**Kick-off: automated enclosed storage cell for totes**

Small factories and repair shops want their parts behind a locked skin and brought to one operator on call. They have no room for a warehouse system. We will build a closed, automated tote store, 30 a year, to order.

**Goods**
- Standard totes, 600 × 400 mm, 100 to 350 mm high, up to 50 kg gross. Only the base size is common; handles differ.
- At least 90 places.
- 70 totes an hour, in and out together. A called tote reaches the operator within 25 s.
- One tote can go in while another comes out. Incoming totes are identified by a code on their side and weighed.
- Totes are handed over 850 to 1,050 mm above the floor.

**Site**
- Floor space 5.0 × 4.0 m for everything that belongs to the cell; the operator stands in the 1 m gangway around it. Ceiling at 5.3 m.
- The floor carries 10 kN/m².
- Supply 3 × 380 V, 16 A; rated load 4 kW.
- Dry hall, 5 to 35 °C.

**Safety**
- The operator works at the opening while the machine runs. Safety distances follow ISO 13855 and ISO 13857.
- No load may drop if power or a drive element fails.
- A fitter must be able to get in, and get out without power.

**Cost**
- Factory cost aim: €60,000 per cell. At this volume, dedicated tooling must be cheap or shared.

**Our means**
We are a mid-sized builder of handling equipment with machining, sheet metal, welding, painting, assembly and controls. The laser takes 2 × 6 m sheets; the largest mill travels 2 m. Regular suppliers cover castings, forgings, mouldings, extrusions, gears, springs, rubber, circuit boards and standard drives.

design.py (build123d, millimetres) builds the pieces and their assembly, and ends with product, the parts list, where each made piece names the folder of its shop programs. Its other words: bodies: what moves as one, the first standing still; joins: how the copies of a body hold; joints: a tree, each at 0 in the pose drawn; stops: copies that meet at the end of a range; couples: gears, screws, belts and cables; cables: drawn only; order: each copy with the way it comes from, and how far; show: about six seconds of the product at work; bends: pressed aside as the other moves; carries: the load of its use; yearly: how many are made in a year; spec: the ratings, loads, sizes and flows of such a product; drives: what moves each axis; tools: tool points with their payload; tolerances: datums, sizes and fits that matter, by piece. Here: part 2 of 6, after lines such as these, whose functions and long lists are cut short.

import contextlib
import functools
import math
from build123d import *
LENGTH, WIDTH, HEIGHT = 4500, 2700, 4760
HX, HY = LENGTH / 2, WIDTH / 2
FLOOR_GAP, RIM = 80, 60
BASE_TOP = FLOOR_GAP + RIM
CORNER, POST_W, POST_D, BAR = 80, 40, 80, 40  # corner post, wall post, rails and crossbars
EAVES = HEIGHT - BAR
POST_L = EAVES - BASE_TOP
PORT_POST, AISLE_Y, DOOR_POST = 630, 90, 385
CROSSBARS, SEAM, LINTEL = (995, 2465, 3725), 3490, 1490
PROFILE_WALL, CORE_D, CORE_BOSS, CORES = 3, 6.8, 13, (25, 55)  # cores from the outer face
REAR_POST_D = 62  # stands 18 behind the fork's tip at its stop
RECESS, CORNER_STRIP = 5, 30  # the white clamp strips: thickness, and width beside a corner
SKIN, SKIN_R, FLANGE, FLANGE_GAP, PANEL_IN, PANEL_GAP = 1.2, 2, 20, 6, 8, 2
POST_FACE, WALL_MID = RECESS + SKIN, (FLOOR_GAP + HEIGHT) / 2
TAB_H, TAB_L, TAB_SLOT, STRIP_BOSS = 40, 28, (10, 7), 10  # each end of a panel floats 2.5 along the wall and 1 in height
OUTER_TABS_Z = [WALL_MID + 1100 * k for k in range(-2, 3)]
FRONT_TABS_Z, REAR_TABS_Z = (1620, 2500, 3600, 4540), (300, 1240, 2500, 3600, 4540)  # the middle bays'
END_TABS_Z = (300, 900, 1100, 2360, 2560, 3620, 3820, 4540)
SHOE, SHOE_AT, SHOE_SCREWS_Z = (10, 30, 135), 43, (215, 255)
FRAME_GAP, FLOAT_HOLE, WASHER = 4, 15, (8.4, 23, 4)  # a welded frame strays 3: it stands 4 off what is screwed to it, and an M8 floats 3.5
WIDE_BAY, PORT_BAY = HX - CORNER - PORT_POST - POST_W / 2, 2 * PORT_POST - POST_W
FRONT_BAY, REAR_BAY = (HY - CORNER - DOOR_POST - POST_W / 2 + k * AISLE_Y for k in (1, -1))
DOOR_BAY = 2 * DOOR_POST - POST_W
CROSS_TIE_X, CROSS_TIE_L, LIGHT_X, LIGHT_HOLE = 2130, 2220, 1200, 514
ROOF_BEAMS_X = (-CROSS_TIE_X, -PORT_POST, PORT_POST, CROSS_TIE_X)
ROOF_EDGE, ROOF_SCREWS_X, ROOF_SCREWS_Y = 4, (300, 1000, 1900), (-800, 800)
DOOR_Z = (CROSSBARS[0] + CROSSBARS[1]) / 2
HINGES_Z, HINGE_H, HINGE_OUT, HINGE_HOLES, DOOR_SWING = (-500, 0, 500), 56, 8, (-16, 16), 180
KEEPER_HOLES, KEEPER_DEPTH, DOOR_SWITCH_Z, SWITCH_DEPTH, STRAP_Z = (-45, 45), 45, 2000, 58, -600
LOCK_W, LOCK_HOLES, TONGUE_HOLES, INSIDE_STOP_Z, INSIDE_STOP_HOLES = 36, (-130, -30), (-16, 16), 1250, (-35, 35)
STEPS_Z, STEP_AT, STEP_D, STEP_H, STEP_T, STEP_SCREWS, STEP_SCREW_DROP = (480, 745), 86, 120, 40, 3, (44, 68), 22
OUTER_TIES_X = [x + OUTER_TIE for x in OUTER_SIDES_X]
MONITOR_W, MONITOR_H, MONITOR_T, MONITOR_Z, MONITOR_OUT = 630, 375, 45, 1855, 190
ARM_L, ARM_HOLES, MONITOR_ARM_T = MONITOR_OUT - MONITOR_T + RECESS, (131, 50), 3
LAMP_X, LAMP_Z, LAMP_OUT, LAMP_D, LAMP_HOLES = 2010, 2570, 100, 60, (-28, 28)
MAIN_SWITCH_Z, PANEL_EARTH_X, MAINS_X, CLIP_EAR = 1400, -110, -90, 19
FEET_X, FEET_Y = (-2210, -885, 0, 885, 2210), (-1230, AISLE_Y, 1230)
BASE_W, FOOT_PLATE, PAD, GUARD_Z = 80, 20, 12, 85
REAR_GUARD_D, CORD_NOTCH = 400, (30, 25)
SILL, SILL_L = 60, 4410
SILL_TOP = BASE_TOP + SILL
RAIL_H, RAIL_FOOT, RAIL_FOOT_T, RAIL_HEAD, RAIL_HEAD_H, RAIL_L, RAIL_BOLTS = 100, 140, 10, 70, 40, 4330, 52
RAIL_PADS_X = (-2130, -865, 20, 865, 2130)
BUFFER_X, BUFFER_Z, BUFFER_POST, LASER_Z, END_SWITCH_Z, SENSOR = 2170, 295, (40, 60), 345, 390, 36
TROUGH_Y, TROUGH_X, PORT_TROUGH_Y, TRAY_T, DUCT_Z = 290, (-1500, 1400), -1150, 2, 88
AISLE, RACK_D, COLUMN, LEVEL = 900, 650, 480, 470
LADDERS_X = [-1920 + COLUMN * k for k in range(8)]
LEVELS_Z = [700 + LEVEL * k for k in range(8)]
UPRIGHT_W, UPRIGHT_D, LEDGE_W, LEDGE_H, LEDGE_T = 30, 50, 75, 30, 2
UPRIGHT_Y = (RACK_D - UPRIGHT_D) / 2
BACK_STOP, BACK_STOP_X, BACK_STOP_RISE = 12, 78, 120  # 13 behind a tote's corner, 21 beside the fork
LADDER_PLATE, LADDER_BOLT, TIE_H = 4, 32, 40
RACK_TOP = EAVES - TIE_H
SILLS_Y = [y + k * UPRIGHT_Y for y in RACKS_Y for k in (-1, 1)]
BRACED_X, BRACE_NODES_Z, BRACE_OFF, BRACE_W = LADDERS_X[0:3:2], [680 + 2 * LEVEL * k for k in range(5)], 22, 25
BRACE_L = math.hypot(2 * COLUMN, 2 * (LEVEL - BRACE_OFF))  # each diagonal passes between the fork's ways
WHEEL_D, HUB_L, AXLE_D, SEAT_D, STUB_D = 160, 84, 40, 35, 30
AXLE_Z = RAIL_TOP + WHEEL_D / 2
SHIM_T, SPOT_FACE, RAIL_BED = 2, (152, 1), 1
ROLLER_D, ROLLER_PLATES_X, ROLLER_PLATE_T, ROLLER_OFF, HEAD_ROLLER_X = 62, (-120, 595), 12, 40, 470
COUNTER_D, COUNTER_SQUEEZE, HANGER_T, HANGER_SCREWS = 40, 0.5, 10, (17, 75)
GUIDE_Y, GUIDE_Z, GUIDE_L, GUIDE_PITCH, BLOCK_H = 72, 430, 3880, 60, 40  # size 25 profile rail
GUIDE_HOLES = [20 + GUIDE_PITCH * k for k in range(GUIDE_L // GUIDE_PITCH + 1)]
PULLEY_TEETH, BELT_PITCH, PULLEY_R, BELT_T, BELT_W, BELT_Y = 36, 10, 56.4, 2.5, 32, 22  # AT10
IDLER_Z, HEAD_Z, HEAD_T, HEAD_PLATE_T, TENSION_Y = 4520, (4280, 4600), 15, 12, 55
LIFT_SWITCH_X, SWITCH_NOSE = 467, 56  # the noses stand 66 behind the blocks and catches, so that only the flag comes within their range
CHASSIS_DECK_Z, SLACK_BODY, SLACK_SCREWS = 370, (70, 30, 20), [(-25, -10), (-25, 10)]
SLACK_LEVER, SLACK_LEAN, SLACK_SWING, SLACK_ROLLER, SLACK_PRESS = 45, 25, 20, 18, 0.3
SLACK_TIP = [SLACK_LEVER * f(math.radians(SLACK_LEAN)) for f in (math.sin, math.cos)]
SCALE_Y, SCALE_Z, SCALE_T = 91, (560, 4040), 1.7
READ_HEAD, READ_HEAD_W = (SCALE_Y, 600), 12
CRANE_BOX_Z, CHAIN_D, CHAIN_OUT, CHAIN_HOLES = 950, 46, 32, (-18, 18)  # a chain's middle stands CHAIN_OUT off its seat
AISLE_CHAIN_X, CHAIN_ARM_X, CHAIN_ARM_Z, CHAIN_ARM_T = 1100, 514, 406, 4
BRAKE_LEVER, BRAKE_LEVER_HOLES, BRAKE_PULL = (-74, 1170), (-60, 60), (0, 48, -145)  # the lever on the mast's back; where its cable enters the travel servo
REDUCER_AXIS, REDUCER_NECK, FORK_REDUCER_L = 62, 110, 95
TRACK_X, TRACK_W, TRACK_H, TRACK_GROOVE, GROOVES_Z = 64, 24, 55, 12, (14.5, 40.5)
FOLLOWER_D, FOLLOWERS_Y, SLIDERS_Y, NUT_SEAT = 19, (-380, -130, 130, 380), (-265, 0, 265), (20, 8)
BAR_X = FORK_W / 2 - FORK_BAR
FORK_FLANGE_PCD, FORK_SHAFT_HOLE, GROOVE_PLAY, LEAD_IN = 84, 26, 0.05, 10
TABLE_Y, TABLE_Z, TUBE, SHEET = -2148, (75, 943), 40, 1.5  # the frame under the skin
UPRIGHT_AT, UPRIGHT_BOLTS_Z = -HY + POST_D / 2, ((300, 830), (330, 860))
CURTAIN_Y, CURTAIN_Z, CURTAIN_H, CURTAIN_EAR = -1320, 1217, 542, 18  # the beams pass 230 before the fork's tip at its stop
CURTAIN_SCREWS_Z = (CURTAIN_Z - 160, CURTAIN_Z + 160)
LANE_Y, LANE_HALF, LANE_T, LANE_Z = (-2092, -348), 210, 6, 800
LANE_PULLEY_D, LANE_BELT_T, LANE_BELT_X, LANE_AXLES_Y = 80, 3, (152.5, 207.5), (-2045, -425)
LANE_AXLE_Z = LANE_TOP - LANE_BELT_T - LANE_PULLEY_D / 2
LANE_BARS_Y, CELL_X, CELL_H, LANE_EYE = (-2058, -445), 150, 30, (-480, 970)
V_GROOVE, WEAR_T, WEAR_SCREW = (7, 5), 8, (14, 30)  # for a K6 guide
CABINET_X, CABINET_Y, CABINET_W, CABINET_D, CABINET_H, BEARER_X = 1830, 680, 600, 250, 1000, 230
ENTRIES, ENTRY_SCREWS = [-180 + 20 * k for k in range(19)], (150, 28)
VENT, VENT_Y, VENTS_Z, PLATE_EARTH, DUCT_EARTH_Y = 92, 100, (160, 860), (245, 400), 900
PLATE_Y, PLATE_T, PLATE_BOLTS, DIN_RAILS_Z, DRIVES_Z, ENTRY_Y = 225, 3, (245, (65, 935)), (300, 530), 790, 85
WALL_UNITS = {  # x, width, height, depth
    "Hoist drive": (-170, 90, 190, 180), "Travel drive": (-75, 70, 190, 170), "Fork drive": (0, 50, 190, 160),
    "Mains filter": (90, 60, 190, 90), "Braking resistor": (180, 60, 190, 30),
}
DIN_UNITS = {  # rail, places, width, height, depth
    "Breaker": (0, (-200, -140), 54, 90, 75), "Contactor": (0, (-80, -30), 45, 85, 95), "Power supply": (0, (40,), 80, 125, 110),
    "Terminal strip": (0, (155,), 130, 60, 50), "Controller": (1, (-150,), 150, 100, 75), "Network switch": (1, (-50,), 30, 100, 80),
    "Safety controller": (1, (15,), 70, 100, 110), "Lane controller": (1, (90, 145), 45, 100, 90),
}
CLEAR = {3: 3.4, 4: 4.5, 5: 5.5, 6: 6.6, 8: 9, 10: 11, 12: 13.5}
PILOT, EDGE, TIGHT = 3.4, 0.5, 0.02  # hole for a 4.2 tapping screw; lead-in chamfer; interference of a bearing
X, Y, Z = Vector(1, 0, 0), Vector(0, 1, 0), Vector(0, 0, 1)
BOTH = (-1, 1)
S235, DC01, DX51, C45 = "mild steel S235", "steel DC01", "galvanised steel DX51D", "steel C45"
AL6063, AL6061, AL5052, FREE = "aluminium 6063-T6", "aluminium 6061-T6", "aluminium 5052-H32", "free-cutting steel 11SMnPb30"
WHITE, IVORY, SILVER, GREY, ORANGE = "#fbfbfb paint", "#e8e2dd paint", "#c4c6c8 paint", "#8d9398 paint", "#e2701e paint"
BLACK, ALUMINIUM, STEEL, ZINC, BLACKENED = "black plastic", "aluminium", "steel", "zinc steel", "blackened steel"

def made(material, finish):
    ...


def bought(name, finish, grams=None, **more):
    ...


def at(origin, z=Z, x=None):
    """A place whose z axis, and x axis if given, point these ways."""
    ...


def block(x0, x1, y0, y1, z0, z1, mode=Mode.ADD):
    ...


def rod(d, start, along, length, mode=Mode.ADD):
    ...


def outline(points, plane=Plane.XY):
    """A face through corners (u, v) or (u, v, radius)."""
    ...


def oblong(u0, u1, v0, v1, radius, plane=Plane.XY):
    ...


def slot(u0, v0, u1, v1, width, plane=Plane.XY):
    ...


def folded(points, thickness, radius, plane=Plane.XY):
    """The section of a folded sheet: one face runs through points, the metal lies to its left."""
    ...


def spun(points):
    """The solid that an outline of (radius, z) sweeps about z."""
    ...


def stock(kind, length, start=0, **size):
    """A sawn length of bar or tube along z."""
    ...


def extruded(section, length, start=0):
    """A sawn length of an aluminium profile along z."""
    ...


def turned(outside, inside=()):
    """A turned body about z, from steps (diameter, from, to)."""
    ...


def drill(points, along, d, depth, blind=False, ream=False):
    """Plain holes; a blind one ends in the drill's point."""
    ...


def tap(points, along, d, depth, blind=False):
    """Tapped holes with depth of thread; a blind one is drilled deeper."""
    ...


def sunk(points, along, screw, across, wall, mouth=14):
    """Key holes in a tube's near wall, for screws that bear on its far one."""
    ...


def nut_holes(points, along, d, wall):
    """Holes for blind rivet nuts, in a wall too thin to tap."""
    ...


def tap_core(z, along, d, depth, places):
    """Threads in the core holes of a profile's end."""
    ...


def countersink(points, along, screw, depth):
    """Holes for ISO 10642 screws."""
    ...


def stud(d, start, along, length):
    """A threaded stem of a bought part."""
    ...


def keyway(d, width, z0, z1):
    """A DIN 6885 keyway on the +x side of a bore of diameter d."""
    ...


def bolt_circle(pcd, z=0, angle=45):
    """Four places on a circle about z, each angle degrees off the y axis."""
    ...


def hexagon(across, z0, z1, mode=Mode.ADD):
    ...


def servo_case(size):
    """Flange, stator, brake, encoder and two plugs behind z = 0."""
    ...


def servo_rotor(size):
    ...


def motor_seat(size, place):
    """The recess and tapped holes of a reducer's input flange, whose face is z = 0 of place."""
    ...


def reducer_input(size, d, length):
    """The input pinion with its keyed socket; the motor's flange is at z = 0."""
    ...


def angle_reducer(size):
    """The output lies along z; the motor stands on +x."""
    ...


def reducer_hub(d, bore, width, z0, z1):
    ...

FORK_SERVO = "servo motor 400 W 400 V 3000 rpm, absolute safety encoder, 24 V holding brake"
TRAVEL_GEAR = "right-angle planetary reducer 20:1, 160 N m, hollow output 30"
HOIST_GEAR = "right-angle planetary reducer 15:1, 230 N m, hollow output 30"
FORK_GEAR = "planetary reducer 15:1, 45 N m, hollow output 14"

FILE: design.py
@bought(FORK_SERVO, "black paint", 1350)
def make_fork_servo():
    return servo_case("fork")


@bought(FORK_SERVO, STEEL, 400)
def make_fork_rotor():
    return servo_rotor("fork")


@bought(TRAVEL_GEAR, "#3c6ea8 paint", 6200)
def make_travel_reducer():
    return angle_reducer("travel")


@bought(TRAVEL_GEAR, STEEL, 700)
def make_travel_reducer_input():
    return reducer_input("travel", 40, REDUCER_NECK - 25.2)


@bought(TRAVEL_GEAR, STEEL, 1100)
def make_travel_reducer_output():
    return reducer_hub(50, STUB_D, 8, 2, 102)


@bought(HOIST_GEAR, "#3c6ea8 paint", 7200)
def make_hoist_reducer():
    return angle_reducer("hoist")


@bought(HOIST_GEAR, STEEL, 700)
def make_hoist_reducer_input():
    return reducer_input("hoist", 40, REDUCER_NECK - 25.2)


@bought(HOIST_GEAR, STEEL, 1100)
def make_hoist_reducer_output():
    return reducer_hub(50, STUB_D, 8, 2, 102)


@bought(FORK_GEAR, "#3c6ea8 paint", 1100)
def make_fork_reducer():
    with BuildPart() as p:
        add(spun([(10, -3), (12.98, -3), (12.98, 0), (48, 0), (48, 8), (29, 8), (29, FORK_REDUCER_L), (12.05, FORK_REDUCER_L), (12.05, 0.9), (10, 0.9)]))
        extrude(oblong(-30, 30, -30, 30, 4, Plane.XY.offset(FORK_REDUCER_L - 14)), 14)
        rod(24.1, (0, 0, 1), Z, FORK_REDUCER_L, Mode.SUBTRACT)
        rod(30.1, (0, 0, FORK_REDUCER_L - 19.95), -Z, 8.1, Mode.SUBTRACT)
        drill(bolt_circle(FORK_FLANGE_PCD, 8, 30), -Z, CLEAR[5], 8)
        motor_seat("fork", at((0, 0, FORK_REDUCER_L)))
    return p.part


@bought(FORK_GEAR, STEEL, 150)
def make_fork_reducer_input():
    return reducer_input("fork", 24, FORK_REDUCER_L - 36.2)


@bought(FORK_GEAR, STEEL, 80)
def make_fork_reducer_output():
    return reducer_hub(24, 14, 5, 1, 36)


WHEEL = "drive wheel 160 x 50, polyurethane on steel, bore 40 with keyway, 5.5 kN"


@bought(WHEEL, GREY, 3600, material=S235)
def make_wheel_hub():
    h = HUB_L / 2
    with BuildPart() as p:
        add(spun([(20.5, -h), (33, -h), (33, -8), (58, -8), (60, -25), (67, -25), (67, 25), (60, 25), (58, 8), (33, 8), (33, h), (20.5, h), (20, h - 0.5), (20, 0.5 - h)]))
        keyway(AXLE_D, 12, -h, h)
    return p.part


@bought(WHEEL, "#b5651d plastic", 360, material="TPU")
def make_wheel_tyre():
    with BuildPart() as p:
        add(spun([(67, -25), (WHEEL_D / 2 - 2, -25), (WHEEL_D / 2, -23), (WHEEL_D / 2, 23), (WHEEL_D / 2 - 2, 25), (67, 25)]))
    return p.part


@bought("guide roller 62 x 25, polyurethane on two ball bearings, eccentric stud M12", "#b5651d plastic", 380)
def make_guide_roller():
    with BuildPart() as p:
        add(spun([(0, 0), (11, 0), (11, 14), (ROLLER_D / 2 - 2, 14), (ROLLER_D / 2, 16), (ROLLER_D / 2, 37), (ROLLER_D / 2 - 2, 39), (0, 39)]))
        stud(12, (0, 0, 0), -Z, 27)
        hexagon(8, 33, 39, Mode.SUBTRACT)
    return p.part


COUNTER_ROLLER = "counter roller 40 x 22, polyurethane on needle bearing, eccentric stud M12, 1.5 kN running, 3 kN standing"


@bought(COUNTER_ROLLER, STEEL, 150, material=C45)
def make_counter_roller():
    with BuildPart() as p:
        add(spun([(0, 0), (10, 0), (10, 4), (15, 4), (15, 26), (0, 26)]))
        stud(12, (0, 0, 0), -Z, 27)
        hexagon(6, -27, -22, Mode.SUBTRACT)
    return p.part


@bought(COUNTER_ROLLER, "#b5651d plastic", 15, material="TPU")
def make_counter_tyre():  # the eccentric squeezes it under the rail's head with 0.75 kN, which keeps the drive wheel from skidding
    r = COUNTER_D / 2
    with BuildPart() as p:
        add(spun([(15, 4), (r - 1, 4), (r, 5), (r, 25), (r - 1, 26), (15, 26)]))
    return p.part


def buffer(d, length):
    with BuildPart() as p:
        add(spun([(0, 0), (d / 2, 0), (d / 2, length - 6), (d / 2 - 6, length), (0, length)]))
        stud(10, (0, 0, 0), -Z, 12)
    return p.part


@bought("cellular polyurethane buffer 80 x 50, 300 J, stud M10", "yellow plastic", 190, material="TPU")
def make_travel_buffer():
    return buffer(80, 50)


@bought("polyurethane buffer 50 x 40, stud M10", "yellow plastic", 75, material="TPU")
def make_lift_buffer():
    return buffer(50, 40)


@bought("timing pulley 36 AT10 for a 32 belt, bore 40 with keyway", ALUMINIUM, 950, material=AL6061)
def make_lift_pulley():
    z0, z1 = BELT_Y - BELT_W / 2 - 1, BELT_Y + BELT_W / 2 + 1
    with BuildPart() as p:
        turned([(70, 0, z0 - 2), (122, z0 - 2, z0), (2 * PULLEY_R, z0, z1), (122, z1, z1 + 2), (70, z1 + 2, HUB_L / 2)], [(AXLE_D, 0, HUB_L / 2)])
        gap = outline([(PULLEY_R - 2.35, -2.5), (PULLEY_R + 1, -4), (PULLEY_R + 1, 4), (PULLEY_R - 2.35, 2.5)], Plane.XY.offset(z0))
        with PolarLocations(0, PULLEY_TEETH):
            add(extrude(gap, z1 - z0, dir=Z, mode=Mode.PRIVATE), mode=Mode.SUBTRACT)
        keyway(AXLE_D, 12, 0, HUB_L / 2)
    return p.part


def belt_loop(radius, thickness, span, width):
    """A belt round two wheels on the x axis."""
    with BuildPart() as p:
        extrude(slot(0, 0, span, 0, 2 * (radius + thickness)), width / 2, both=True)
        extrude(slot(0, 0, span, 0, 2 * radius), width / 2, both=True, mode=Mode.SUBTRACT)
    return p.part


@bought("toothed belt 32 AT10, polyurethane with steel cords, 5 kN", "#2e2e2e plastic", 1750, material="TPU")
def make_lift_belt():  # an open length, tensioned to 1.2 kN, whose ends meet between the two clamps; drawn endless, still and without teeth
    return belt_loop(PULLEY_R, BELT_T, IDLER_Z - AXLE_Z, BELT_W)


def guide_section(play):
    """A size 25 rail, 23 wide and 22 high; it stands on x = 0 and rises toward -x."""
    half = [(0, 11.5), (-9, 11.5), (-11.5, 9), (-14.5, 9), (-17, 11.5), (-22 - play, 11.5)]
    return outline([(x, y + play) for x, y in half] + [(x, -y - play) for x, y in half[::-1]])


@bought("profile rail size 25, 3880 long", STEEL, 12400, material="bearing steel 100Cr6")
def make_lift_rail():
    with BuildPart() as p:
        extrude(guide_section(0), GUIDE_L, dir=Z)
        drill([(-22, 0, z) for z in GUIDE_HOLES], X, 11, 9)
        drill([(-13, 0, z) for z in GUIDE_HOLES], X, 7, 13)
    return p.part


@bought("steel-filled epoxy resin for bedding machine rails", "#4a4d50 plastic", 200, material="resin")
def make_rail_bed():  # both are cast against one ground gauge, flat and level with each other within 0.03
    with BuildPart() as p:
        block(0, RAIL_BED, -11.5, 11.5, 0, GUIDE_L)
        drill([(0, 0, z) for z in GUIDE_HOLES], X, 7, RAIL_BED)
    return p.part


@bought("absolute magnetic scale 10 wide, self-adhesive, cut to length", "black plastic", 220)
def make_lift_scale():
    with BuildPart() as p:
        block(-SCALE_T, 0, -5, 5, *SCALE_Z)
    return p.part


@bought("safety read head for the magnetic scale, 12 wide, position and speed on two channels, 24 V 2 W", "yellow plastic", 60)
def make_read_head():  # runs 1 off the scale, on its middle, and 1.5 beside the rail
    with BuildPart() as p:
        block(0, BLOCK_H - SCALE_T - 1, -READ_HEAD_W / 2, READ_HEAD_W / 2, -30, 30)
        tap([(0, 0, k * 20) for k in BOTH], X, 4, 10, blind=True)
    return p.part


def guide_runner(half):
    extrude(Pos(0, 0, -half) * guide_section(0.04), 2 * half, dir=Z, mode=Mode.SUBTRACT)
    tap([(-BLOCK_H, i * 17.5, k * 17.5) for i in BOTH for k in BOTH], X, 6, 10, blind=True)


@bought("recirculating ball guide block size 25, 26 kN, wipers and grease nipple", "#3f8a5a plastic", 510, material="bearing steel 100Cr6")
def make_guide_block():
    with BuildPart() as p:
        block(-BLOCK_H, -5.5, -24, 24, -29, 29)
        block(1 - BLOCK_H, -5.5, -23.5, 23.5, -42, 42)
        rod(7, (-31, 0, 42), Z, 10)
        guide_runner(42)
    return p.part


FALL_CATCH = "rail brake size 25, spring-applied wedge, 2 kN downward and free upward, released by 24 V 12 W"


def fall_catch(side):
    """Stands upright on its rail, with the solenoid toward side y. The pair stops 1.14 kN from 1.4 m/s in 40."""
    with BuildPart() as p:
        block(-BLOCK_H, -5.5, -24, 24, -30, 30)
        rod(32, (-22, side * 24, 0), side * Y, 30)
        guide_runner(30)
    return p.part


@bought(FALL_CATCH + ", right-hand", "red paint", 950, material=C45)
def make_fall_catch():
    return fall_catch(1)


@bought(FALL_CATCH + ", left-hand", "red paint", 950, material=C45)
def make_left_fall_catch():
    return fall_catch(-1)


@bought("cam follower KR19 PP, needle roller, sealed, stud 8 h7 x 20 with M8 x 10", STEEL, 32, material="bearing steel 100Cr6")
def make_cam_follower():
    r = FOLLOWER_D / 2
    with BuildPart() as p:
        add(spun([(0, -10), (3.99, -10), (3.99, 0), (7.5, 0), (7.5, 0.6), (r - 0.5, 0.6), (r, 1.1), (r, 11.1), (r - 0.5, 11.6), (7.5, 11.6), (7.5, 12), (0, 12)]))
        stud(8, (0, 0, -10), -Z, 10)
        hexagon(4, 8, 12, Mode.SUBTRACT)
    return p.part


@bought("thrust screw M10 x 32 with acetal pad and locking patch", STEEL, 14)
def make_slider():  # set to 0.1 off the groove's floor
    out = BAR_X - TRACK_X - TRACK_W + TRACK_GROOVE - 0.1
    with BuildPart() as p:
        add(spun([(0, 0), (5, 0), (5, out - 1.5), (3.5, out), (0, out)]))
        stud(10, (0, 0, 0), -Z, 18)
        hexagon(5, -18, -13, Mode.SUBTRACT)
    return p.part


@bought("inductive switch, flat, 8 mm range at its nose, 24 V PNP", "#e08a1e plastic", 35)
def make_flat_switch():
    with BuildPart() as p:
        block(-SWITCH_NOSE, 14, -9, 9, 0, 12)
        drill([(k * 7, 0, 12) for k in BOTH], -Z, CLEAR[4], 12)
    return p.part


SLACK_SWITCH = "slack-belt safety switch, roller lever sprung with 15 N, ball-bearing roller, two break contacts, 24 V 3 A"


@bought(SLACK_SWITCH, "yellow plastic", 110, material="zinc")
def make_slack_switch():  # the lever's pivot is its y axis
    length, width, height = SLACK_BODY
    with BuildPart() as p:
        block(-length, 0, -width / 2, width / 2, -height / 2, height / 2)
        rod(height, (0, -width / 2, 0), Y, width)
        block(-12, height / 2, -5.1, 5.1, -height / 2, height / 2, Mode.SUBTRACT)
        rod(6, (0, -6, 0), Y, 12)
        drill([(x, y, height / 2) for x, y in SLACK_SCREWS], -Z, CLEAR[4], height)
    return p.part


@bought(SLACK_SWITCH, STEEL, 45)
def make_slack_lever():  # a belt at its least tension of 500 N gives 2 mm, and the contacts open at 8 mm; drawn in one with its roller
    x, z = SLACK_TIP
    with BuildPart() as p:
        extrude(slot(0, 0, x, z, 12, Plane.XZ), 5, both=True)
        rod(SLACK_ROLLER, (x, -10, z), Y, 20)
        drill([(0, -5, 0)], Y, 6.1, 10)
    return p.part


def post_sensor(lens):
    with BuildPart() as p:
        block(-SENSOR / 2, SENSOR / 2, -SENSOR / 2, SENSOR / 2, -20, 17)
        rod(lens, (0, 0, 17), Z, 3)
        drill([(k * 9, -SENSOR / 2, 0) for k in BOTH], Y, CLEAR[4], SENSOR)
    return p.part


@bought("optical end switch with background suppression, set to 90 mm, 24 V", "#e08a1e plastic", 130)
def make_end_switch():  # trips 40 before the buffer; braking from 0.2 m/s takes 30
    return post_sensor(32)


@bought("optical slow-down switch with background suppression, set to 600 mm, 24 V", "#e08a1e plastic", 130)
def make_slow_switch():  # trips 550 before the buffer; braking from 0.8 m/s takes 270
    return post_sensor(32)


@bought("laser distance sensor 10 m, 24 V 3 W", "blue plastic", 110)
def make_laser_sensor():
    return post_sensor(20)


@bought("reflector foil 40 x 40, self-adhesive", "white plastic", 2)
def make_reflector():
    with BuildPart() as p:
        block(-20, 20, -20, 20, 0, 1)
    return p.part


@bought("photo-eye with background suppression, 24 V PNP", "blue plastic", 25)
def make_photo_eye():
    with BuildPart() as p:
        block(-17, 17, -6, 6, 0, 20)
        tap([(k * 12, 0, 0) for k in BOTH], Z, 3, 7, blind=True)
        rod(8, (0, 0, 0), Z, 1, Mode.SUBTRACT)
    return p.part


@bought("side-mounted photo-eye with background suppression, set to 300 mm, 24 V PNP", "blue plastic", 15)
def make_slot_eye():  # looks along x, up at the end of a tote that stands in the slot
    with BuildPart() as p:
        block(-14, 14, -10, 10, 0, 12)
        rod(8, (14, 0, 6), -X, 1, Mode.SUBTRACT)
        drill([(k * 9, 0, 12) for k in BOTH], -Z, CLEAR[3], 12)
    return p.part


@bought("drag chain end with strain-relief comb, inside 48", BLACK, 150, material="PA6")
def make_chain_end():  # its seat is z = 0; the chain leaves toward -x
    h = CHAIN_D / 2 + 6
    with BuildPart() as p:
        block(-80, 30, -20, 20, 0, 4)
        block(-80, -35, -h, h, 0, CHAIN_OUT + h)
        block(-80, -35, 5 - h, h - 5, CHAIN_OUT + 5 - h, CHAIN_OUT + h - 5, Mode.SUBTRACT)
        drill([(x, 0, 4) for x in CHAIN_HOLES], -Z, CLEAR[6], 4)
    return p.part


def junction_box(w, h, d):
    """A box on z = 0 with a lug at each end of y."""
    with BuildPart() as p:
        extrude(oblong(-w / 2, w / 2, -h / 2, h / 2, 6), d)
        block(-12, 12, -h / 2 - 22, h / 2 + 22, 0, 3)
        drill([(0, k * (h / 2 + 12), 3) for k in BOTH], -Z, CLEAR[5], 3)
    return p.part


@bought("push lever with Bowden cable, for a brake's hand release", "red plastic", 300)
def make_brake_release():  # pushed toward the mast, it frees the travel brake and moves the crane; its cable is set with 2 of slack; drawn in one
    with BuildPart() as p:
        block(-20, 20, -70, 70, 0, 3)
        block(-12, 12, -40, 40, 3, 32)
        block(-20, 20, -45, 50, 32, 40)
        drill([(0, y, 3) for y in BRAKE_LEVER_HOLES], -Z, CLEAR[5], 3)
    return p.part


@bought("safety field I/O box, 16 inputs, encoder input, 2 safe outputs, 24 V 4 A", "#b9bcbe plastic", 600)
def make_crane_box():
    return junction_box(120, 140, 60)


@bought("safety field I/O box, 24 inputs, 2 safe outputs, weighing amplifier, Ethernet, 24 V 6 A", "#b9bcbe plastic", 1400)
def make_port_box():
    return junction_box(120, 400, 70)


# ======== Bought units of the lanes

# Two full totes drag 260 N over the wear strips, which takes 11 N m.
GEARMOTOR = "brushless DC motor 150 W 24 V, bevel and spur gears 50:1, 60 rpm, 20 N m, hollow output 20"
LANE_MOTOR_END = 200


@bought(GEARMOTOR, "#4b4f54 paint", 4100)
def make_lane_gearmotor():  # the output lies along z, x is up, the motor points to -y
    foot = LANE_Z + 20 - LANE_AXLE_Z
    with BuildPart() as p:
        extrude(oblong(foot, 36, -40, 40, 6, Plane.XY.offset(-32)), 64)
        rod(76, (-42, -40, 0), -Y, LANE_MOTOR_END - 40)
        rod(34.1, (0, 0, -32), Z, 64, Mode.SUBTRACT)
        rod(40.1, (0, 0, -10.1), Z, 20.2, Mode.SUBTRACT)
        tap([(foot, LANE_AXLES_Y[0] - LANE_BARS_Y[0], k * 20) for k in BOTH], X, 6, 12, blind=True)
    return p.part


@bought(GEARMOTOR, STEEL, 350)
def make_lane_gearmotor_output():
    with BuildPart() as p:
        turned([(34, -33, -10), (40, -10, 10), (34, 10, 33)], [(20, -33, 33)])
        keyway(20, 6, -33, 33)
    return p.part


FLANGE_BEARING = "two-bolt flange ball bearing 20, sealed, with clamp collar"


@bought(FLANGE_BEARING, "#5b6f8f paint", 150, material="zinc")
def make_flange_bearing():
    with BuildPart() as p:
        extrude(outline([(0, -62, 9), (30, 0, 24), (0, 62, 9), (-30, 0, 24)]), 10)
        rod(50, (0, 0, 0), Z, 17)
        rod(28.1, (0, 0, 0), Z, 17, Mode.SUBTRACT)
        rod(32.1, (0, 0, 4.9), Z, 7.2, Mode.SUBTRACT)
        drill([(0, k * 35, 10) for k in BOTH], -Z, CLEAR[6], 10)
    return p.part


@bought(FLANGE_BEARING, STEEL, 50)
def make_flange_bearing_ring():
    with BuildPart() as p:
        turned([(28, 1, 5), (32, 5, 12), (28, 12, 22)], [(20, 1, 22)])
    return p.part


LANE_IDLER = "belt idler 80 x 56, grooved for K6, on two ball bearings, stud M12"


@bought(LANE_IDLER, STEEL, 190)
def make_idler_stud():
    with BuildPart() as p:
        add(spun([(0, 0), (13, 0), (13, 1.9), (10, 1.9), (10, 55.1), (13, 55.1), (13, 58), (0, 58)]))
        stud(12, (0, 0, 0), -Z, 37)
    return p.part


def grooved(z0, z1):
    """The steps of a lane's wheel, with the groove for the belt's guide in its middle."""
    (width, depth), middle = V_GROOVE, (z0 + z1) / 2
    a, b = middle - width / 2, middle + width / 2
    return [(LANE_PULLEY_D, z0, a), (LANE_PULLEY_D - 2 * depth, a, b), (LANE_PULLEY_D, b, z1)]


@bought(LANE_IDLER, ALUMINIUM, 520, material=AL6061)
def make_idler_roller():
    with BuildPart() as p:
        turned(grooved(2, 58), [(20.1, 2, 55), (27, 55, 58)])
    return p.part


@bought("conveyor belt 55 x 3, green polyurethane on a polyester running face, K6 guide, pinned joint", "#2f6b40 plastic", 720, material="TPU")
def make_lane_belt():  # threaded open and pinned on the table; its V guide is drawn square
    span = LANE_AXLES_Y[1] - LANE_AXLES_Y[0]
    with BuildPart() as p:
        add(belt_loop(LANE_PULLEY_D / 2, LANE_BELT_T, span, LANE_BELT_X[1] - LANE_BELT_X[0]))
        add(belt_loop(LANE_PULLEY_D / 2 - 4, 5, span, 6))
    return p.part


@bought("load cell 50 kg, 40 x 30, M8", STEEL, 220, material="stainless steel 304")
def make_load_cell():
    with BuildPart() as p:
        add(spun([(0, 0), (20, 0), (20, CELL_H - 4), (9, CELL_H - 4), (9, CELL_H), (0, CELL_H)]))
        stud(8, (0, 0, CELL_H), Z, 12)
        tap([(0, 0, 0)], Z, 8, 13, blind=True)
    return p.part


# ======== Control cabinet

COVER_SCREWS = [(i * (CABINET_W / 2 - 11), 0, z) for i in BOTH for z in (150, CABINET_H - 150)]
CABINET_BOLTS = [(i * BEARER_X, y, 1.5) for i in BOTH for y in (50, 180)]
GLAND_SCREWS = [(i * ENTRY_SCREWS[0], k * ENTRY_SCREWS[1]) for i in BOTH for k in BOTH]
PLATE_HOLES = [(i * PLATE_BOLTS[0], PLATE_Y, z) for i in BOTH for z in PLATE_BOLTS[1]]


@bought("steel enclosure 600 x 1000 x 250, IP54", "#d3d5d2 paint", 18000, material=DC01)
def make_cabinet():
    w = CABINET_W / 2
    with BuildPart() as p:
        block(-w, w, 0, CABINET_D, 0, CABINET_H)
        block(1.5 - w, w - 1.5, 8, CABINET_D - 1.5, 1.5, CABINET_H - 1.5, Mode.SUBTRACT)
        block(20 - w, w - 20, 0, 8, 20, CABINET_H - 20, Mode.SUBTRACT)
        block(ENTRIES[0] - 12, ENTRIES[-1] + 12, ENTRY_Y - 18, ENTRY_Y + 18, 0, 1.5, Mode.SUBTRACT)
        for x, y in GLAND_SCREWS:
            rod(10, (x, ENTRY_Y + y, 0), -Z, 4)
        tap([(x, ENTRY_Y + y, 1.5) for x, y in GLAND_SCREWS], -Z, 4, 5.5)
        for k, z in zip(BOTH, VENTS_Z):
            block(k * w, k * (w - 1.5), VENT_Y - VENT / 2, VENT_Y + VENT / 2, z - VENT / 2, z + VENT / 2, Mode.SUBTRACT)
        for x, y, z in PLATE_HOLES:
            rod(20, (x, y + PLATE_T, z), Y, CABINET_D - y - 4)
        tap([(x, y + PLATE_T, z) for x, y, z in PLATE_HOLES], Y, 8, 12, blind=True)
        tap(COVER_SCREWS, Y, 6, 8)
        drill(CABINET_BOLTS, -Z, CLEAR[8], 1.5)
    return p.part


@bought("enclosure cover 600 x 1000 with gasket", "#d3d5d2 paint", 9400, material=DC01)
def make_cabinet_cover():
    with BuildPart() as p:
        extrude(oblong(-CABINET_W / 2, CABINET_W / 2, 0, CABINET_H, 4, Plane.XZ), 2)
        drill(COVER_SCREWS, -Y, CLEAR[6], 2)
    return p.part


@bought("cable entry plate with 19 sealing grommets and strain relief", BLACK, 220, material="PA6")
def make_cable_entry():  # the grommets' membranes are left out
    with BuildPart() as p:
        block(ENTRIES[0] - 22, ENTRIES[-1] + 22, -35, 35, 0, 6)
        drill([(x, 0, 6) for x in ENTRIES], -Z, 15, 6)
        drill([(x, y, 6) for x, y in GLAND_SCREWS], -Z, CLEAR[4], 6)
    return p.part


def vent(depth):
    """A louvred frame on z = 0 that snaps into a square hole in 1.5 sheet."""
    half = VENT / 2 - 0.1
    with BuildPart() as p:
        extrude(oblong(-58, 58, -58, 58, 5), 12)
        block(-half, half, -half, half, -depth, 0)
        extrude(outline([(-half - 0.6, -1.6), (half + 0.6, -1.6), (half, -6), (-half, -6)], Plane.XZ), 10, both=True)
        block(2 - half, half - 2, 2 - half, half - 2, -depth, 8, Mode.SUBTRACT)
        for k in range(-4, 5):
            block(-40, 40, 9 * k - 2.5, 9 * k + 2.5, 8, 12, Mode.SUBTRACT)
    return p.part


@bought("filter fan 92 x 92, 24 V 5 W, 55 m3/h, IP54, snap-in", "#b9bcbe plastic", 260, material="ABS")
def make_cabinet_fan():
    return vent(45)


@bought("outlet filter 92 x 92, IP54, snap-in", "#b9bcbe plastic", 90, material="ABS")
def make_outlet_filter():
    return vent(14)


def din_section(play):
    """EN 60715 top-hat rail, 35 x 7.5, on the plane y = 0."""
    half = [(0, 13.5), (-6.5, 13.5), (-6.5, 17.5), (-7.5, 17.5), (-7.5, 12.5), (-1, 12.5)]
    return outline([*half, *[(y, -z) for y, z in half[::-1]]], Plane.YZ.offset(play))


@bought("top-hat rail EN 60715, 35 x 7.5 x 500", ZINC, 170, material=DX51)
def make_din_rail():
    with BuildPart() as p:
        extrude(din_section(-250), 500, dir=X)
        drill([(k * 238, -1, 0) for k in BOTH], Y, CLEAR[5], 1)
    return p.part


def din_unit(name):
    """A unit that clips on the top-hat rail, with a row of terminals above and below its front."""
    _, _, w, h, d = DIN_UNITS[name]
    with BuildPart() as p:
        block(-w / 2, w / 2, -5, 12 - d, -h / 2, h / 2)
        block(-w / 2, w / 2, 12 - d, -d, 16 - h / 2, h / 2 - 16)
        block(-w / 2, w / 2, -6.5, -7.5, -17.5, 17.5, Mode.SUBTRACT)
        block(-w / 2, w / 2, -5, -6.5, -17, 17, Mode.SUBTRACT)
    return p.part


def wall_unit(name):
    """A unit on two screws, with cooling ribs on top."""
    _, w, h, d = WALL_UNITS[name]
    with BuildPart() as p:
        block(-w / 2, w / 2, 0, -d, -h / 2, h / 2)
        block(-w / 2, w / 2, 0, -3, -h / 2 - 20, h / 2 + 20)
        for k in range(int(w // 10) - 1):
            block(8 - w / 2 + 10 * k, 12 - w / 2 + 10 * k, -6, -d / 2, h / 2 - 25, h / 2, Mode.SUBTRACT)
        drill([(0, -3, k * (h / 2 + 11)) for k in BOTH], Y, CLEAR[5], 3)
    return p.part


@bought("servo drive 400 V 2 kW, 8.4 A, 24 A peak, safe torque off, safe stop, speed and position, DC link, brake output", "#33373b plastic", 2700)
def make_hoist_drive():
    return wall_unit("Hoist drive")


@bought("servo drive 400 V 1 kW, 3.5 A, 11 A peak, safe torque off, safe stop, speed and position, DC link, brake output", "#33373b plastic", 1900)
def make_travel_drive():
    return wall_unit("Travel drive")


@bought("servo drive 400 V 400 W, 1.9 A, 5.5 A peak, safe torque off, safe stop, speed and position, DC link, brake output", "#33373b plastic", 1300)
def make_fork_drive():
    return wall_unit("Fork drive")


@bought("mains filter 3 x 400 V 16 A", ALUMINIUM, 1100)
def make_mains_filter():
    return wall_unit("Mains filter")


@bought("braking resistor 50 ohm 500 W with thermal cut-out", ALUMINIUM, 750)
def make_braking_resistor():
    return wall_unit("Braking resistor")


@bought("circuit breaker 3-pole 400 V 16 A", "white plastic", 340)
def make_breaker():
    return din_unit("Breaker")


@bought("safety contactor 3-pole 400 V 18 A, coil 24 V", "#6f7378 plastic", 480)
def make_contactor():
    return din_unit("Contactor")


@bought("power supply 3 x 400 V to 24 V 30 A, fused", ALUMINIUM, 1500)
def make_power_supply():
    return din_unit("Power supply")


@bought("terminal strip 20-way with earth terminals and 24 V fuses", "#a9adb0 plastic", 320)
def make_terminal_strip():
    return din_unit("Terminal strip")


@bought("motion PLC with EtherCAT and 32 I/O, 24 V 12 W", "#33373b plastic", 620)
def make_controller():
    return din_unit("Controller")


@bought("Ethernet switch 5-port, 24 V 3 W", "#33373b plastic", 240)
def make_network_switch():
    return din_unit("Network switch")


@bought("programmable safety controller, 20 inputs, 8 outputs, speed monitor, four-sensor muting, safe bus, 24 V 8 W", "yellow plastic", 450)
def make_safety_controller():
    return din_unit("Safety controller")


@bought("brushless motor controller 24 V 15 A, safe torque off", "#2f7a4a plastic", 210)
def make_lane_controller():
    return din_unit("Lane controller")


# ======== Base, welded
# A tube that lies has its x axis down, so w is its height.


@made(S235, WHITE)
def make_base_long_tube():
    with BuildPart() as p:
        stock("box", LENGTH - 2 * (CORNER + FRAME_GAP), CORNER + FRAME_GAP - HX, w=RIM, h=RIM, wall=3)
        nut_holes([(0, RIM / 2, -MAINS_X - CLIP_EAR)], -Y, 5, 3)
    return p.part


def base_tube(half):
    stock("box", 2 * half, -half, w=RIM, h=BASE_W, wall=3)
    drill([(RIM / 2, 0, y) for y in FEET_Y], -X, 22, 3)


@made(S235, WHITE)
def make_base_end_tube():
    with BuildPart() as p:
        base_tube(HY - CORNER - FRAME_GAP)
        nut_holes([(0, -BASE_W / 2, AISLE_Y + x) for x in OUTER_TIES_X], Y, 8, 3)  # for the outer steps; unused at the far end
    return p.part


@made(S235, WHITE)
def make_base_cross_tube():
    with BuildPart() as p:
        base_tube(HY - RIM)
    return p.part


@made(S235, WHITE)
def make_corner_plate():
    with BuildPart() as p:
        extrude(outline([(-30, -30, 8), (130, -30, 8), (130, 10, 8), (30, 130, 8), (-30, 130, 8)]), FOOT_PLATE / 2, both=True)
        tap([(0, HY - CORNER / 2 - FEET_Y[-1], FOOT_PLATE / 2)], -Z, 20, FOOT_PLATE)
    return p.part


@made(S235, WHITE)
def make_foot_plate():
    with BuildPart() as p:
        stock("rect", 70, -35, w=FOOT_PLATE, h=60)
        tap([(FOOT_PLATE / 2, 0, 0)], -X, 20, FOOT_PLATE)
    return p.part


@made(S235, WHITE)
def make_post_shoe():  # the top rails and crossbars space the posts, which are then shimmed and screwed to it from the side
    t, w, h = SHOE
    with BuildPart() as p:
        stock("rect", h, w=t, h=w)
        drill([(-t / 2, 0, z - BASE_TOP) for z in SHOE_SCREWS_Z], X, FLOAT_HOLE, t)
    return p.part


@made(S235, ZINC)
def make_frame_shim():  # one at each screw of a post's shoe, the table and the steps; shims 1 to 7 thick, and screws to suit, are picked to fill the gap
    with BuildPart() as p:
        extrude(oblong(-15, 15, -11, 11, 2), FRAME_GAP)
        drill([(0, 0, 0)], Z, CLEAR[8], FRAME_GAP)
    return p.part


@made(S235, WHITE)
def make_sill():
    with BuildPart() as p:
        stock("box", SILL_L, -SILL_L / 2, w=SILL, h=SILL, wall=4)
        seats = [x + k * LADDER_BOLT for x in (*LADDERS_X, -PORT_POST, PORT_POST) for k in BOTH] + [CABINET_X + k * BEARER_X for k in BOTH]
        nut_holes([(-SILL / 2, 0, x) for x in sorted(seats)], X, 8, 4)
    return p.part


@made(S235, WHITE)
def make_rail_pad():
    with BuildPart() as p:
        extrude(oblong(-40, 85, -90, 90, 6), PAD)
        tap([(0, k * RAIL_BOLTS, PAD) for k in BOTH], -Z, 10, PAD)
    return p.part

@made(S235, WHITE)
def make_buffer_post():  # the crane arrives at 0.2 m/s at most, with 8 J and under 2 kN; the sensors sit behind the post's face
    (w, h), foot = BUFFER_POST, BASE_TOP + PAD
    with BuildPart() as p:
        stock("rect", END_SWITCH_Z + 30 - foot, w=w, h=h)
        tap([(-w / 2, 0, BUFFER_Z - foot)], X, 10, 15, blind=True)
        for i in BOTH:
            tap([(0, i * h / 2, z + k * 9 - foot) for z in (LASER_Z, END_SWITCH_Z) for k in BOTH], -i * Y, 4, 11, blind=True)
    return p.part


@made(DC01, WHITE)
def make_floor_guard():  # keeps an arm under the rim from the ends of the aisle
    half = (FEET_X[-1] - FEET_X[-2] - BASE_W) / 2
    with BuildPart() as p:
        extrude(oblong(-half, half, RIM - HY, HY - RIM, 40), SKIN)
    return p.part


@made(DC01, WHITE)
def make_rear_guard():  # keeps an arm under the rear rim from the fork at the lowest level; the mains cord rises through the notch of one
    half, cord, (w, d) = (FEET_X[-2] - BASE_W) / 2, MAINS_X + FEET_X[-2] / 2, CORD_NOTCH
    with BuildPart() as p:
        extrude(folded([(-REAR_GUARD_D, FLANGE), (-REAR_GUARD_D, 0), (0, 0)], SKIN, SKIN_R, Plane.YZ), half, both=True)  # the free edge is turned up
        fillet(p.edges().filter_by(Axis.Z).group_by(Axis.Y)[-1], 20)
        extrude(oblong(cord - w / 2, cord + w / 2, -d, d, 10), SKIN, mode=Mode.SUBTRACT)
    return p.part


@made(S235, WHITE)
def make_trough():
    with BuildPart() as p:
        stock("channel", TROUGH_X[1] - TROUGH_X[0], w=150, h=40, wall=TRAY_T)
        drill([(0, 0, AISLE_CHAIN_X + x - TROUGH_X[0]) for x in CHAIN_HOLES], Y, CLEAR[6], TRAY_T)
    return p.part


@made(S235, WHITE)
def make_cable_duct():
    with BuildPart() as p:
        stock("channel", 2 * (HY - RIM), RIM - HY, w=400, h=40, wall=TRAY_T)
        drill([(ENTRIES[-1], 0, -DUCT_EARTH_Y)], Y, 5, TRAY_T)
    return p.part


@functools.cache
def rail_section():
    foot, head, neck = RAIL_FOOT / 2, RAIL_HEAD / 2, RAIL_H - RAIL_HEAD_H
    half = [(0, foot, 1), (-RAIL_FOOT_T, foot, 2), (-RAIL_FOOT_T, 5, 6), (-neck, 5, 4), (-neck, head, 3), (-RAIL_H, head, 3)]
    with BuildSketch() as section:
        add(outline(half + [(x, -y, r) for x, y, r in half[::-1]]))
        add(oblong(10 - RAIL_H, -neck - 7, 7 - head, head - 7, 4), mode=Mode.SUBTRACT)
    return section.sketch


@made(AL6063, ALUMINIUM)
def make_floor_rail():
    with BuildPart() as p:
        extruded(rail_section(), RAIL_L, -RAIL_L / 2)
        drill([(0, k * RAIL_BOLTS, x) for x in RAIL_PADS_X for k in BOTH], -X, CLEAR[10], RAIL_FOOT_T)
    return p.part


@made(AL6063, ALUMINIUM)
def make_top_guide_rail():
    with BuildPart() as p:
        extruded(rail_section(), RAIL_L, -RAIL_L / 2)
        tap([(0, k * RAIL_BOLTS, x) for x in ROOF_BEAMS_X for k in BOTH], -X, 8, RAIL_FOOT_T)
    return p.part


# ======== Racks


def upright(foot, holes=()):
    with BuildPart() as p:
        stock("box", RACK_TOP - foot - 2 * LADDER_PLATE, w=UPRIGHT_W, h=UPRIGHT_D, wall=2)
        if holes:
            sunk([(0, -UPRIGHT_D / 2, z - foot - LADDER_PLATE) for z in holes], Y, 8, UPRIGHT_D, 2)
    return p.part


@made(S235, GREY)
def make_upright():
    return upright(SILL_TOP)


@made(S235, GREY)
def make_braced_upright():
    return upright(SILL_TOP, [z + k * BRACE_OFF for z in BRACE_NODES_Z for k in BOTH][1:-1])


@made(S235, GREY)
def make_short_upright():
    return upright(LINTEL + TUBE)


LADDER_BOLTS = [(k * LADDER_BOLT, -k * UPRIGHT_Y) for k in BOTH]


@made(S235, GREY)
def make_ladder_plate():
    with BuildPart() as p:
        half = [(-46, RACK_D / 2 + 5, 5), (46, RACK_D / 2 + 5, 5), (46, UPRIGHT_Y - 30, 10), (20, UPRIGHT_Y - 70, 10)]
        extrude(outline(half + [(x, -y, r) for x, y, r in half[:1:-1]] + [(-x, -y, r) for x, y, r in half] + [(-x, y, r) for x, y, r in half[:1:-1]]), LADDER_PLATE)
        drill([(x, y, LADDER_PLATE) for x, y in LADDER_BOLTS], -Z, CLEAR[8], LADDER_PLATE)
    return p.part


@made(S235, GREY)
def make_ledge():
    length = RACK_D - BACK_STOP
    with BuildPart() as p:
        stock("angle", length, -length / 2, w=LEDGE_W, h=LEDGE_H, wall=LEDGE_T)
    return p.part


def back_stop(lowest):
    """Welded across the rear ends of a column's ledges."""
    with BuildPart() as p:
        stock("box", LEVELS_Z[-1] + BACK_STOP_RISE - lowest + BACK_STOP, -BACK_STOP, w=BACK_STOP, h=BACK_STOP, wall=1)
    return p.part


@made(S235, GREY)
def make_back_stop():
    return back_stop(LEVELS_Z[0])


@made(S235, GREY)
def make_short_back_stop():
    return back_stop(LEVELS_Z[2])


@made(S235, GREY)
def make_top_tie():
    with BuildPart() as p:
        stock("box", 2 * CROSS_TIE_X + 60, -CROSS_TIE_X - 30, w=TIE_H, h=SILL, wall=3)
        nut_holes([(TIE_H / 2, 0, x + k * LADDER_BOLT) for x in LADDERS_X for k in BOTH], -X, 8, 3)
        nut_holes([(-TIE_H / 2, 0, x) for x in ROOF_BEAMS_X], X, 8, 3)
        nut_holes([(0, -SILL / 2, LIGHT_X + k * LIGHT_HOLE) for k in BOTH], Y, 4, 3)
    return p.part


@made(S235, GREY)
def make_brace():
    with BuildPart() as p:
        stock("channel", BRACE_L + 28, -14, w=BRACE_W, h=15, wall=2)
        drill([(0, 0, z) for z in (0, BRACE_L)], Y, CLEAR[8], 2)
    return p.part


# ======== Frame of the skin: x along the wall, y inward from the outer face


@functools.cache
def corner_section():
    """80 x 80, with a rebate and a screw boss for the clamp strip on each outer face."""
    w, c, step, boss = PROFILE_WALL, CORNER, CORNER - CORNER_STRIP - 0.5, CORNER - POST_W / 2
    side = [(step, 0, 0.5), (step, POST_FACE), (c, POST_FACE, 1)]
    a, b, wall, top = boss - STRIP_BOSS / 2, boss + STRIP_BOSS / 2, POST_FACE + w, POST_FACE + STRIP_BOSS
    room = [(step - w, w, 1), (step - w, wall, 1), (a, wall, 1), (a, top, 1), (b, top, 1), (b, wall, 1), (c - w, wall, 1)]
    with BuildSketch() as section:
        add(outline([(0, 0, 14), *side, (c, c, 2), *[(v, u, *r) for u, v, *r in side[::-1]]]))
        add(outline([(w, w, 11), *room, (c - w, c - w, 1), *[(v, u, r) for u, v, r in room[::-1]]]), mode=Mode.SUBTRACT)
    return section.sketch


def web_and_cores(start, end, cores):
    with Locations((0, (start + end) / 2)):
        Rectangle(PROFILE_WALL, end - start)
    with Locations(*[(0, y) for y in cores]):
        Circle(CORE_BOSS / 2)
        Circle(CORE_D / 2, mode=Mode.SUBTRACT)


@functools.cache
def post_section(depth):
    """40 wide, with a boss behind its face for the clamp strip's screws, and a cross web under the crossbars' screws."""
    w, h = PROFILE_WALL, POST_W / 2
    with BuildSketch() as section:
        add(oblong(-h, h, POST_FACE, depth, 1))
        add(oblong(w - h, h - w, POST_FACE + w, depth - w, 1), mode=Mode.SUBTRACT)
        add(oblong(-STRIP_BOSS / 2, STRIP_BOSS / 2, POST_FACE + 1, CORES[0], 1))
        with Locations((0, CORES[0])):
            Rectangle(POST_W - w, w)
        web_and_cores(CORES[0], depth - 1, CORES)
    return section.sketch


@functools.cache
def bar_section():
    w = PROFILE_WALL
    with BuildSketch() as section:
        add(oblong(-BAR / 2, BAR / 2, 0, BAR, 1.5))
        add(oblong(w - BAR / 2, BAR / 2 - w, w, BAR - w, 1), mode=Mode.SUBTRACT)
        web_and_cores(2, BAR - 2, CORES[:1])
    return section.sketch


def sunk_screws(places):
    """Key holes through a bar's top and web, for screws that bear on its lower wall."""
    drill([(-BAR / 2, y, z) for y, z in places], X, 14, BAR / 2 + 9)
    drill([(BAR / 2, y, z) for y, z in places], -X, CLEAR[8], PROFILE_WALL)


def roof_pilots(places):
    drill([(-BAR / 2, y, z) for y, z in places], X, PILOT, PROFILE_WALL)


@made(AL6063, SILVER)
def make_corner_post():
    z = HEIGHT - BAR / 2 - FLOOR_GAP
    with BuildPart() as p:
        extruded(corner_section(), HEIGHT - FLOOR_GAP)
        nut_holes([(CORNER, SHOE_AT, v - FLOOR_GAP) for v in SHOE_SCREWS_Z], -X, 8, PROFILE_WALL)
        for along, across in ((X, Y), (Y, X)):
            drill([across * CORES[0] + Z * z], along, 14, PROFILE_WALL)
            drill([across * CORES[0] + along * CORNER + Z * z], -along, CLEAR[8], PROFILE_WALL)
            tap([along * (CORNER - POST_W / 2) + across * POST_FACE + Z * (v - FLOOR_GAP) for v in OUTER_TABS_Z], across, 5, STRIP_BOSS)
    return p.part


DOOR_TABS_Z = [z for z in END_TABS_Z if not CROSSBARS[0] < z < CROSSBARS[1]]
HINGE_SCREWS_Z = [DOOR_Z + z + k for z in HINGES_Z for k in HINGE_HOLES]


def side_nuts(sides, d, places):
    """Holes for rivet nuts in a post's sides, at places (depth, height)."""
    for k in sides:
        nut_holes([(k * POST_W / 2, y, z - BASE_TOP) for y, z in places], -k * X, d, PROFILE_WALL)


def wall_post(tabs, crossbars=(), shoe_sides=BOTH, depth=POST_D):
    extruded(post_section(depth), POST_L)
    tap_core(POST_L, -Z, 8, 24, [(0, y) for y in CORES])
    tap([(0, POST_FACE, z - BASE_TOP) for z in sorted((*OUTER_TABS_Z, *tabs))], Y, 5, STRIP_BOSS + 0.5, blind=True)
    side_nuts(shoe_sides, 8, [(SHOE_AT, z) for z in SHOE_SCREWS_Z])
    if crossbars:
        drill([(-POST_W / 2, CORES[0], z - BASE_TOP) for z in crossbars], X, CLEAR[8], POST_W)


@made(AL6063, WHITE)
def make_rear_post():
    with BuildPart() as p:
        wall_post(REAR_TABS_Z, depth=REAR_POST_D)
    return p.part


@made(AL6063, WHITE)
def make_port_post():
    with BuildPart() as p:
        wall_post(FRONT_TABS_Z, [LINTEL + BAR / 2])
        side_nuts(BOTH, 4, [(HY + CURTAIN_Y + CURTAIN_EAR, z) for z in CURTAIN_SCREWS_Z])
        for k, holes in zip(BOTH, UPRIGHT_BOLTS_Z):  # each hand of the post uses one pair
            sunk([(k * POST_W / 2, POST_D / 2, z - BASE_TOP) for z in holes], -k * X, 6, POST_W, PROFILE_WALL, 11)
    return p.part


@made(AL6063, WHITE)
def make_end_post():
    with BuildPart() as p:
        wall_post(END_TABS_Z, CROSSBARS)
    return p.part


STEP_BOLTS = [(y, z - STEP_SCREW_DROP) for z in STEPS_Z for y in STEP_SCREWS]
SWITCH_BOLTS_Z = [*[DOOR_SWITCH_Z + z for z in LOCK_HOLES], *[INSIDE_STOP_Z + z for z in INSIDE_STOP_HOLES]]


@made(AL6063, WHITE)
def make_hinge_post():
    with BuildPart() as p:
        wall_post((*DOOR_TABS_Z, *HINGE_SCREWS_Z), CROSSBARS, [1])
        side_nuts([-1], 5, [(KEEPER_DEPTH, DOOR_Z + STRAP_Z)])
        side_nuts([-1], 6, STEP_BOLTS)
    return p.part


@made(AL6063, WHITE)
def make_latch_post():
    with BuildPart() as p:
        wall_post(DOOR_TABS_Z, CROSSBARS, [-1])
        side_nuts([1], 5, [*[(KEEPER_DEPTH, DOOR_Z + z) for z in KEEPER_HOLES], *[(SWITCH_DEPTH, z) for z in SWITCH_BOLTS_Z]])
        side_nuts([1], 6, STEP_BOLTS)
    return p.part


@made(AL6063, WHITE)
def make_corner_strip():  # turned end for end, it fits the corner's other face
    with BuildPart() as p:
        stock("rect", HEIGHT - FLOOR_GAP, FLOOR_GAP - WALL_MID, w=CORNER_STRIP, h=RECESS)
        countersink([((CORNER_STRIP - POST_W) / 2, -RECESS / 2, z - WALL_MID) for z in OUTER_TABS_Z], Y, 5, RECESS)
    return p.part


def clamp_strip(tabs, hinges=()):
    """The face of a wall post: it clamps the edges of the panels on both sides."""
    with BuildPart() as p:
        stock("rect", POST_L, w=POST_W, h=RECESS)
        countersink([(0, -RECESS / 2, z - BASE_TOP) for z in sorted((*OUTER_TABS_Z, *tabs))], Y, 5, RECESS)
        if hinges:
            drill([(0, -RECESS / 2, z - BASE_TOP) for z in hinges], Y, CLEAR[5], RECESS)
    return p.part


@made(AL6063, WHITE)
def make_port_strip():
    return clamp_strip(FRONT_TABS_Z)


@made(AL6063, WHITE)
def make_rear_strip():
    return clamp_strip(REAR_TABS_Z)


@made(AL6063, WHITE)
def make_end_strip():
    return clamp_strip(END_TABS_Z)


@made(AL6063, WHITE)
def make_latch_strip():
    return clamp_strip(DOOR_TABS_Z)


@made(AL6063, WHITE)
def make_hinge_strip():
    return clamp_strip(DOOR_TABS_Z, HINGE_SCREWS_Z)


def tapped_bar(length):
    extruded(bar_section(), length, -length / 2)
    for k in BOTH:
        tap_core(k * length / 2, -k * Z, 8, 25, [(0, CORES[0])])


@made(AL6063, WHITE)
def make_crossbar():
    with BuildPart() as p:
        tapped_bar(DOOR_BAY)
    return p.part


@made(AL6063, WHITE)
def make_lintel():
    with BuildPart() as p:
        tapped_bar(PORT_BAY)
    return p.part


@made(AL6063, WHITE)
def make_long_top_rail():
    with BuildPart() as p:
        tapped_bar(LENGTH - 2 * CORNER)
        sunk_screws([(CORES[0], k * PORT_POST) for k in BOTH])
        roof_pilots([(BAR / 2, k * x) for x in ROOF_SCREWS_X for k in BOTH])
    return p.part


@made(AL6063, WHITE)
def make_end_top_rail():
    with BuildPart() as p:
        tapped_bar(WIDTH - 2 * CORNER)
        sunk_screws([(CORES[0], i * AISLE_Y + k * DOOR_POST) for i in BOTH for k in BOTH])
        roof_pilots([(BAR / 2, y) for y in ROOF_SCREWS_Y])
    return p.part


ROOF_BOLTS_Y = [*SILLS_Y, AISLE_Y - RAIL_BOLTS, AISLE_Y + RAIL_BOLTS]


@made(AL6063, WHITE)
def make_roof_beam():
    with BuildPart() as p:
        extruded(bar_section(), WIDTH - 2 * BAR, BAR - HY)
        sunk_screws([(BAR / 2, y) for y in (*ROOF_BOLTS_Y, CORES[1] - HY, HY - CORES[1])])
        roof_pilots([(BAR / 2 + k * 10, y) for y in ROOF_SCREWS_Y for k in BOTH])
    return p.part


@made(AL6063, WHITE)
def make_cross_tie():
    with BuildPart() as p:
        extruded(bar_section(), CROSS_TIE_L, AISLE_Y - CROSS_TIE_L / 2)
        sunk_screws([(BAR / 2, y) for y in ROOF_BOLTS_Y])
    return p.part


# ======== Panels, roof and door


def tab_slots(places):
    length, width = TAB_SLOT
    for x, z in places:
        extrude(slot(x - (length - width) / 2, z, x + (length - width) / 2, z, width, Plane.XZ), SKIN, dir=Y, mode=Mode.SUBTRACT)


def wall_panel(bay, z0, z1, tabs):
    """Goes in from the face. Its upright edges lie on the posts, with slotted tabs that the strips' screws pass; top and bottom are folded inward."""
    height, relief = z1 - z0 - PANEL_GAP, SKIN + SKIN_R + 1
    extrude(folded([(FLANGE, height), (0, height), (0, 0), (FLANGE, 0)], SKIN, SKIN_R, Plane.YZ), bay / 2 - FLANGE_GAP, both=True)
    block(-bay / 2 - PANEL_IN, bay / 2 + PANEL_IN, 0, SKIN, relief, height - relief)
    for z in (z - z0 for z in tabs if z0 < z < z1):
        block(-bay / 2 - TAB_L, bay / 2 + TAB_L, 0, SKIN, z - TAB_H / 2, z + TAB_H / 2)
        tab_slots([(k * (bay + POST_W) / 2, z) for k in BOTH])


def plain_panel(bay, z0, z1, tabs=OUTER_TABS_Z):
    with BuildPart() as p:
        wall_panel(bay, z0, z1, tabs)
    return p.part


@made(DC01, IVORY)
def make_wide_panel():
    return plain_panel(WIDE_BAY, BASE_TOP, EAVES)


@made(DC01, IVORY)
def make_lamp_panel():
    x, z = LAMP_X - PORT_POST - (POST_W + WIDE_BAY) / 2, LAMP_Z - BASE_TOP
    with BuildPart() as p:
        wall_panel(WIDE_BAY, BASE_TOP, EAVES, OUTER_TABS_Z)
        drill([(x, 0, z + k) for k in LAMP_HOLES], Y, CLEAR[5], SKIN)
        drill([(x, 0, z)], Y, 16, SKIN)
    return p.part


ARM_SCREWS = [(i * ARM_HOLES[0], k * ARM_HOLES[1]) for i in BOTH for k in BOTH]


@made(DC01, IVORY)
def make_monitor_panel():
    z = MONITOR_Z - LINTEL - BAR
    with BuildPart() as p:
        wall_panel(PORT_BAY, LINTEL + BAR, EAVES, FRONT_TABS_Z)
        drill([(u, 0, z + v) for u, v in ARM_SCREWS], Y, CLEAR[6], SKIN)
        drill([(0, 0, z)], Y, 30, SKIN)
    return p.part


@made(DC01, IVORY)
def make_rear_panel():
    z = MAIN_SWITCH_Z - BASE_TOP
    with BuildPart() as p:
        wall_panel(PORT_BAY, BASE_TOP, EAVES, REAR_TABS_Z)
        drill([(k * 34, 0, z + k * 34) for k in BOTH], Y, CLEAR[5], SKIN)
        drill([(0, 0, z)], Y, 55, SKIN)
        drill([(PANEL_EARTH_X, 0, z)], Y, 5, SKIN)
    return p.part


@made(DC01, IVORY)
def make_front_lower_panel():
    return plain_panel(FRONT_BAY, BASE_TOP, SEAM)


@made(DC01, IVORY)
def make_front_upper_panel():
    return plain_panel(FRONT_BAY, SEAM, EAVES)


@made(DC01, IVORY)
def make_rear_lower_panel():
    edge = -REAR_BAY / 2
    with BuildPart() as p:
        wall_panel(REAR_BAY, BASE_TOP, SEAM, OUTER_TABS_Z)
        for z in (DOOR_Z + z - BASE_TOP for z in HINGES_Z):  # a tab under each hinge
            block(edge - TAB_L, edge, 0, SKIN, z - HINGE_H / 2, z + HINGE_H / 2)
        tab_slots([(edge - POST_W / 2, z - BASE_TOP) for z in HINGE_SCREWS_Z])
    return p.part


@made(DC01, IVORY)
def make_rear_upper_panel():
    return plain_panel(REAR_BAY, SEAM, EAVES)


END_PANELS_Z = list(zip([BASE_TOP, *[z + BAR / 2 for z in CROSSBARS]], [*[z - BAR / 2 for z in CROSSBARS], EAVES]))


@made(DC01, IVORY)
def make_sill_panel():
    return plain_panel(DOOR_BAY, *END_PANELS_Z[0], END_TABS_Z)


@made(DC01, IVORY)
def make_blank_panel():
    return plain_panel(DOOR_BAY, *END_PANELS_Z[1], END_TABS_Z)


@made(DC01, IVORY)
def make_middle_panel():
    return plain_panel(DOOR_BAY, *END_PANELS_Z[2], END_TABS_Z)


@made(DC01, IVORY)
def make_head_panel():
    return plain_panel(DOOR_BAY, *END_PANELS_Z[3], END_TABS_Z)
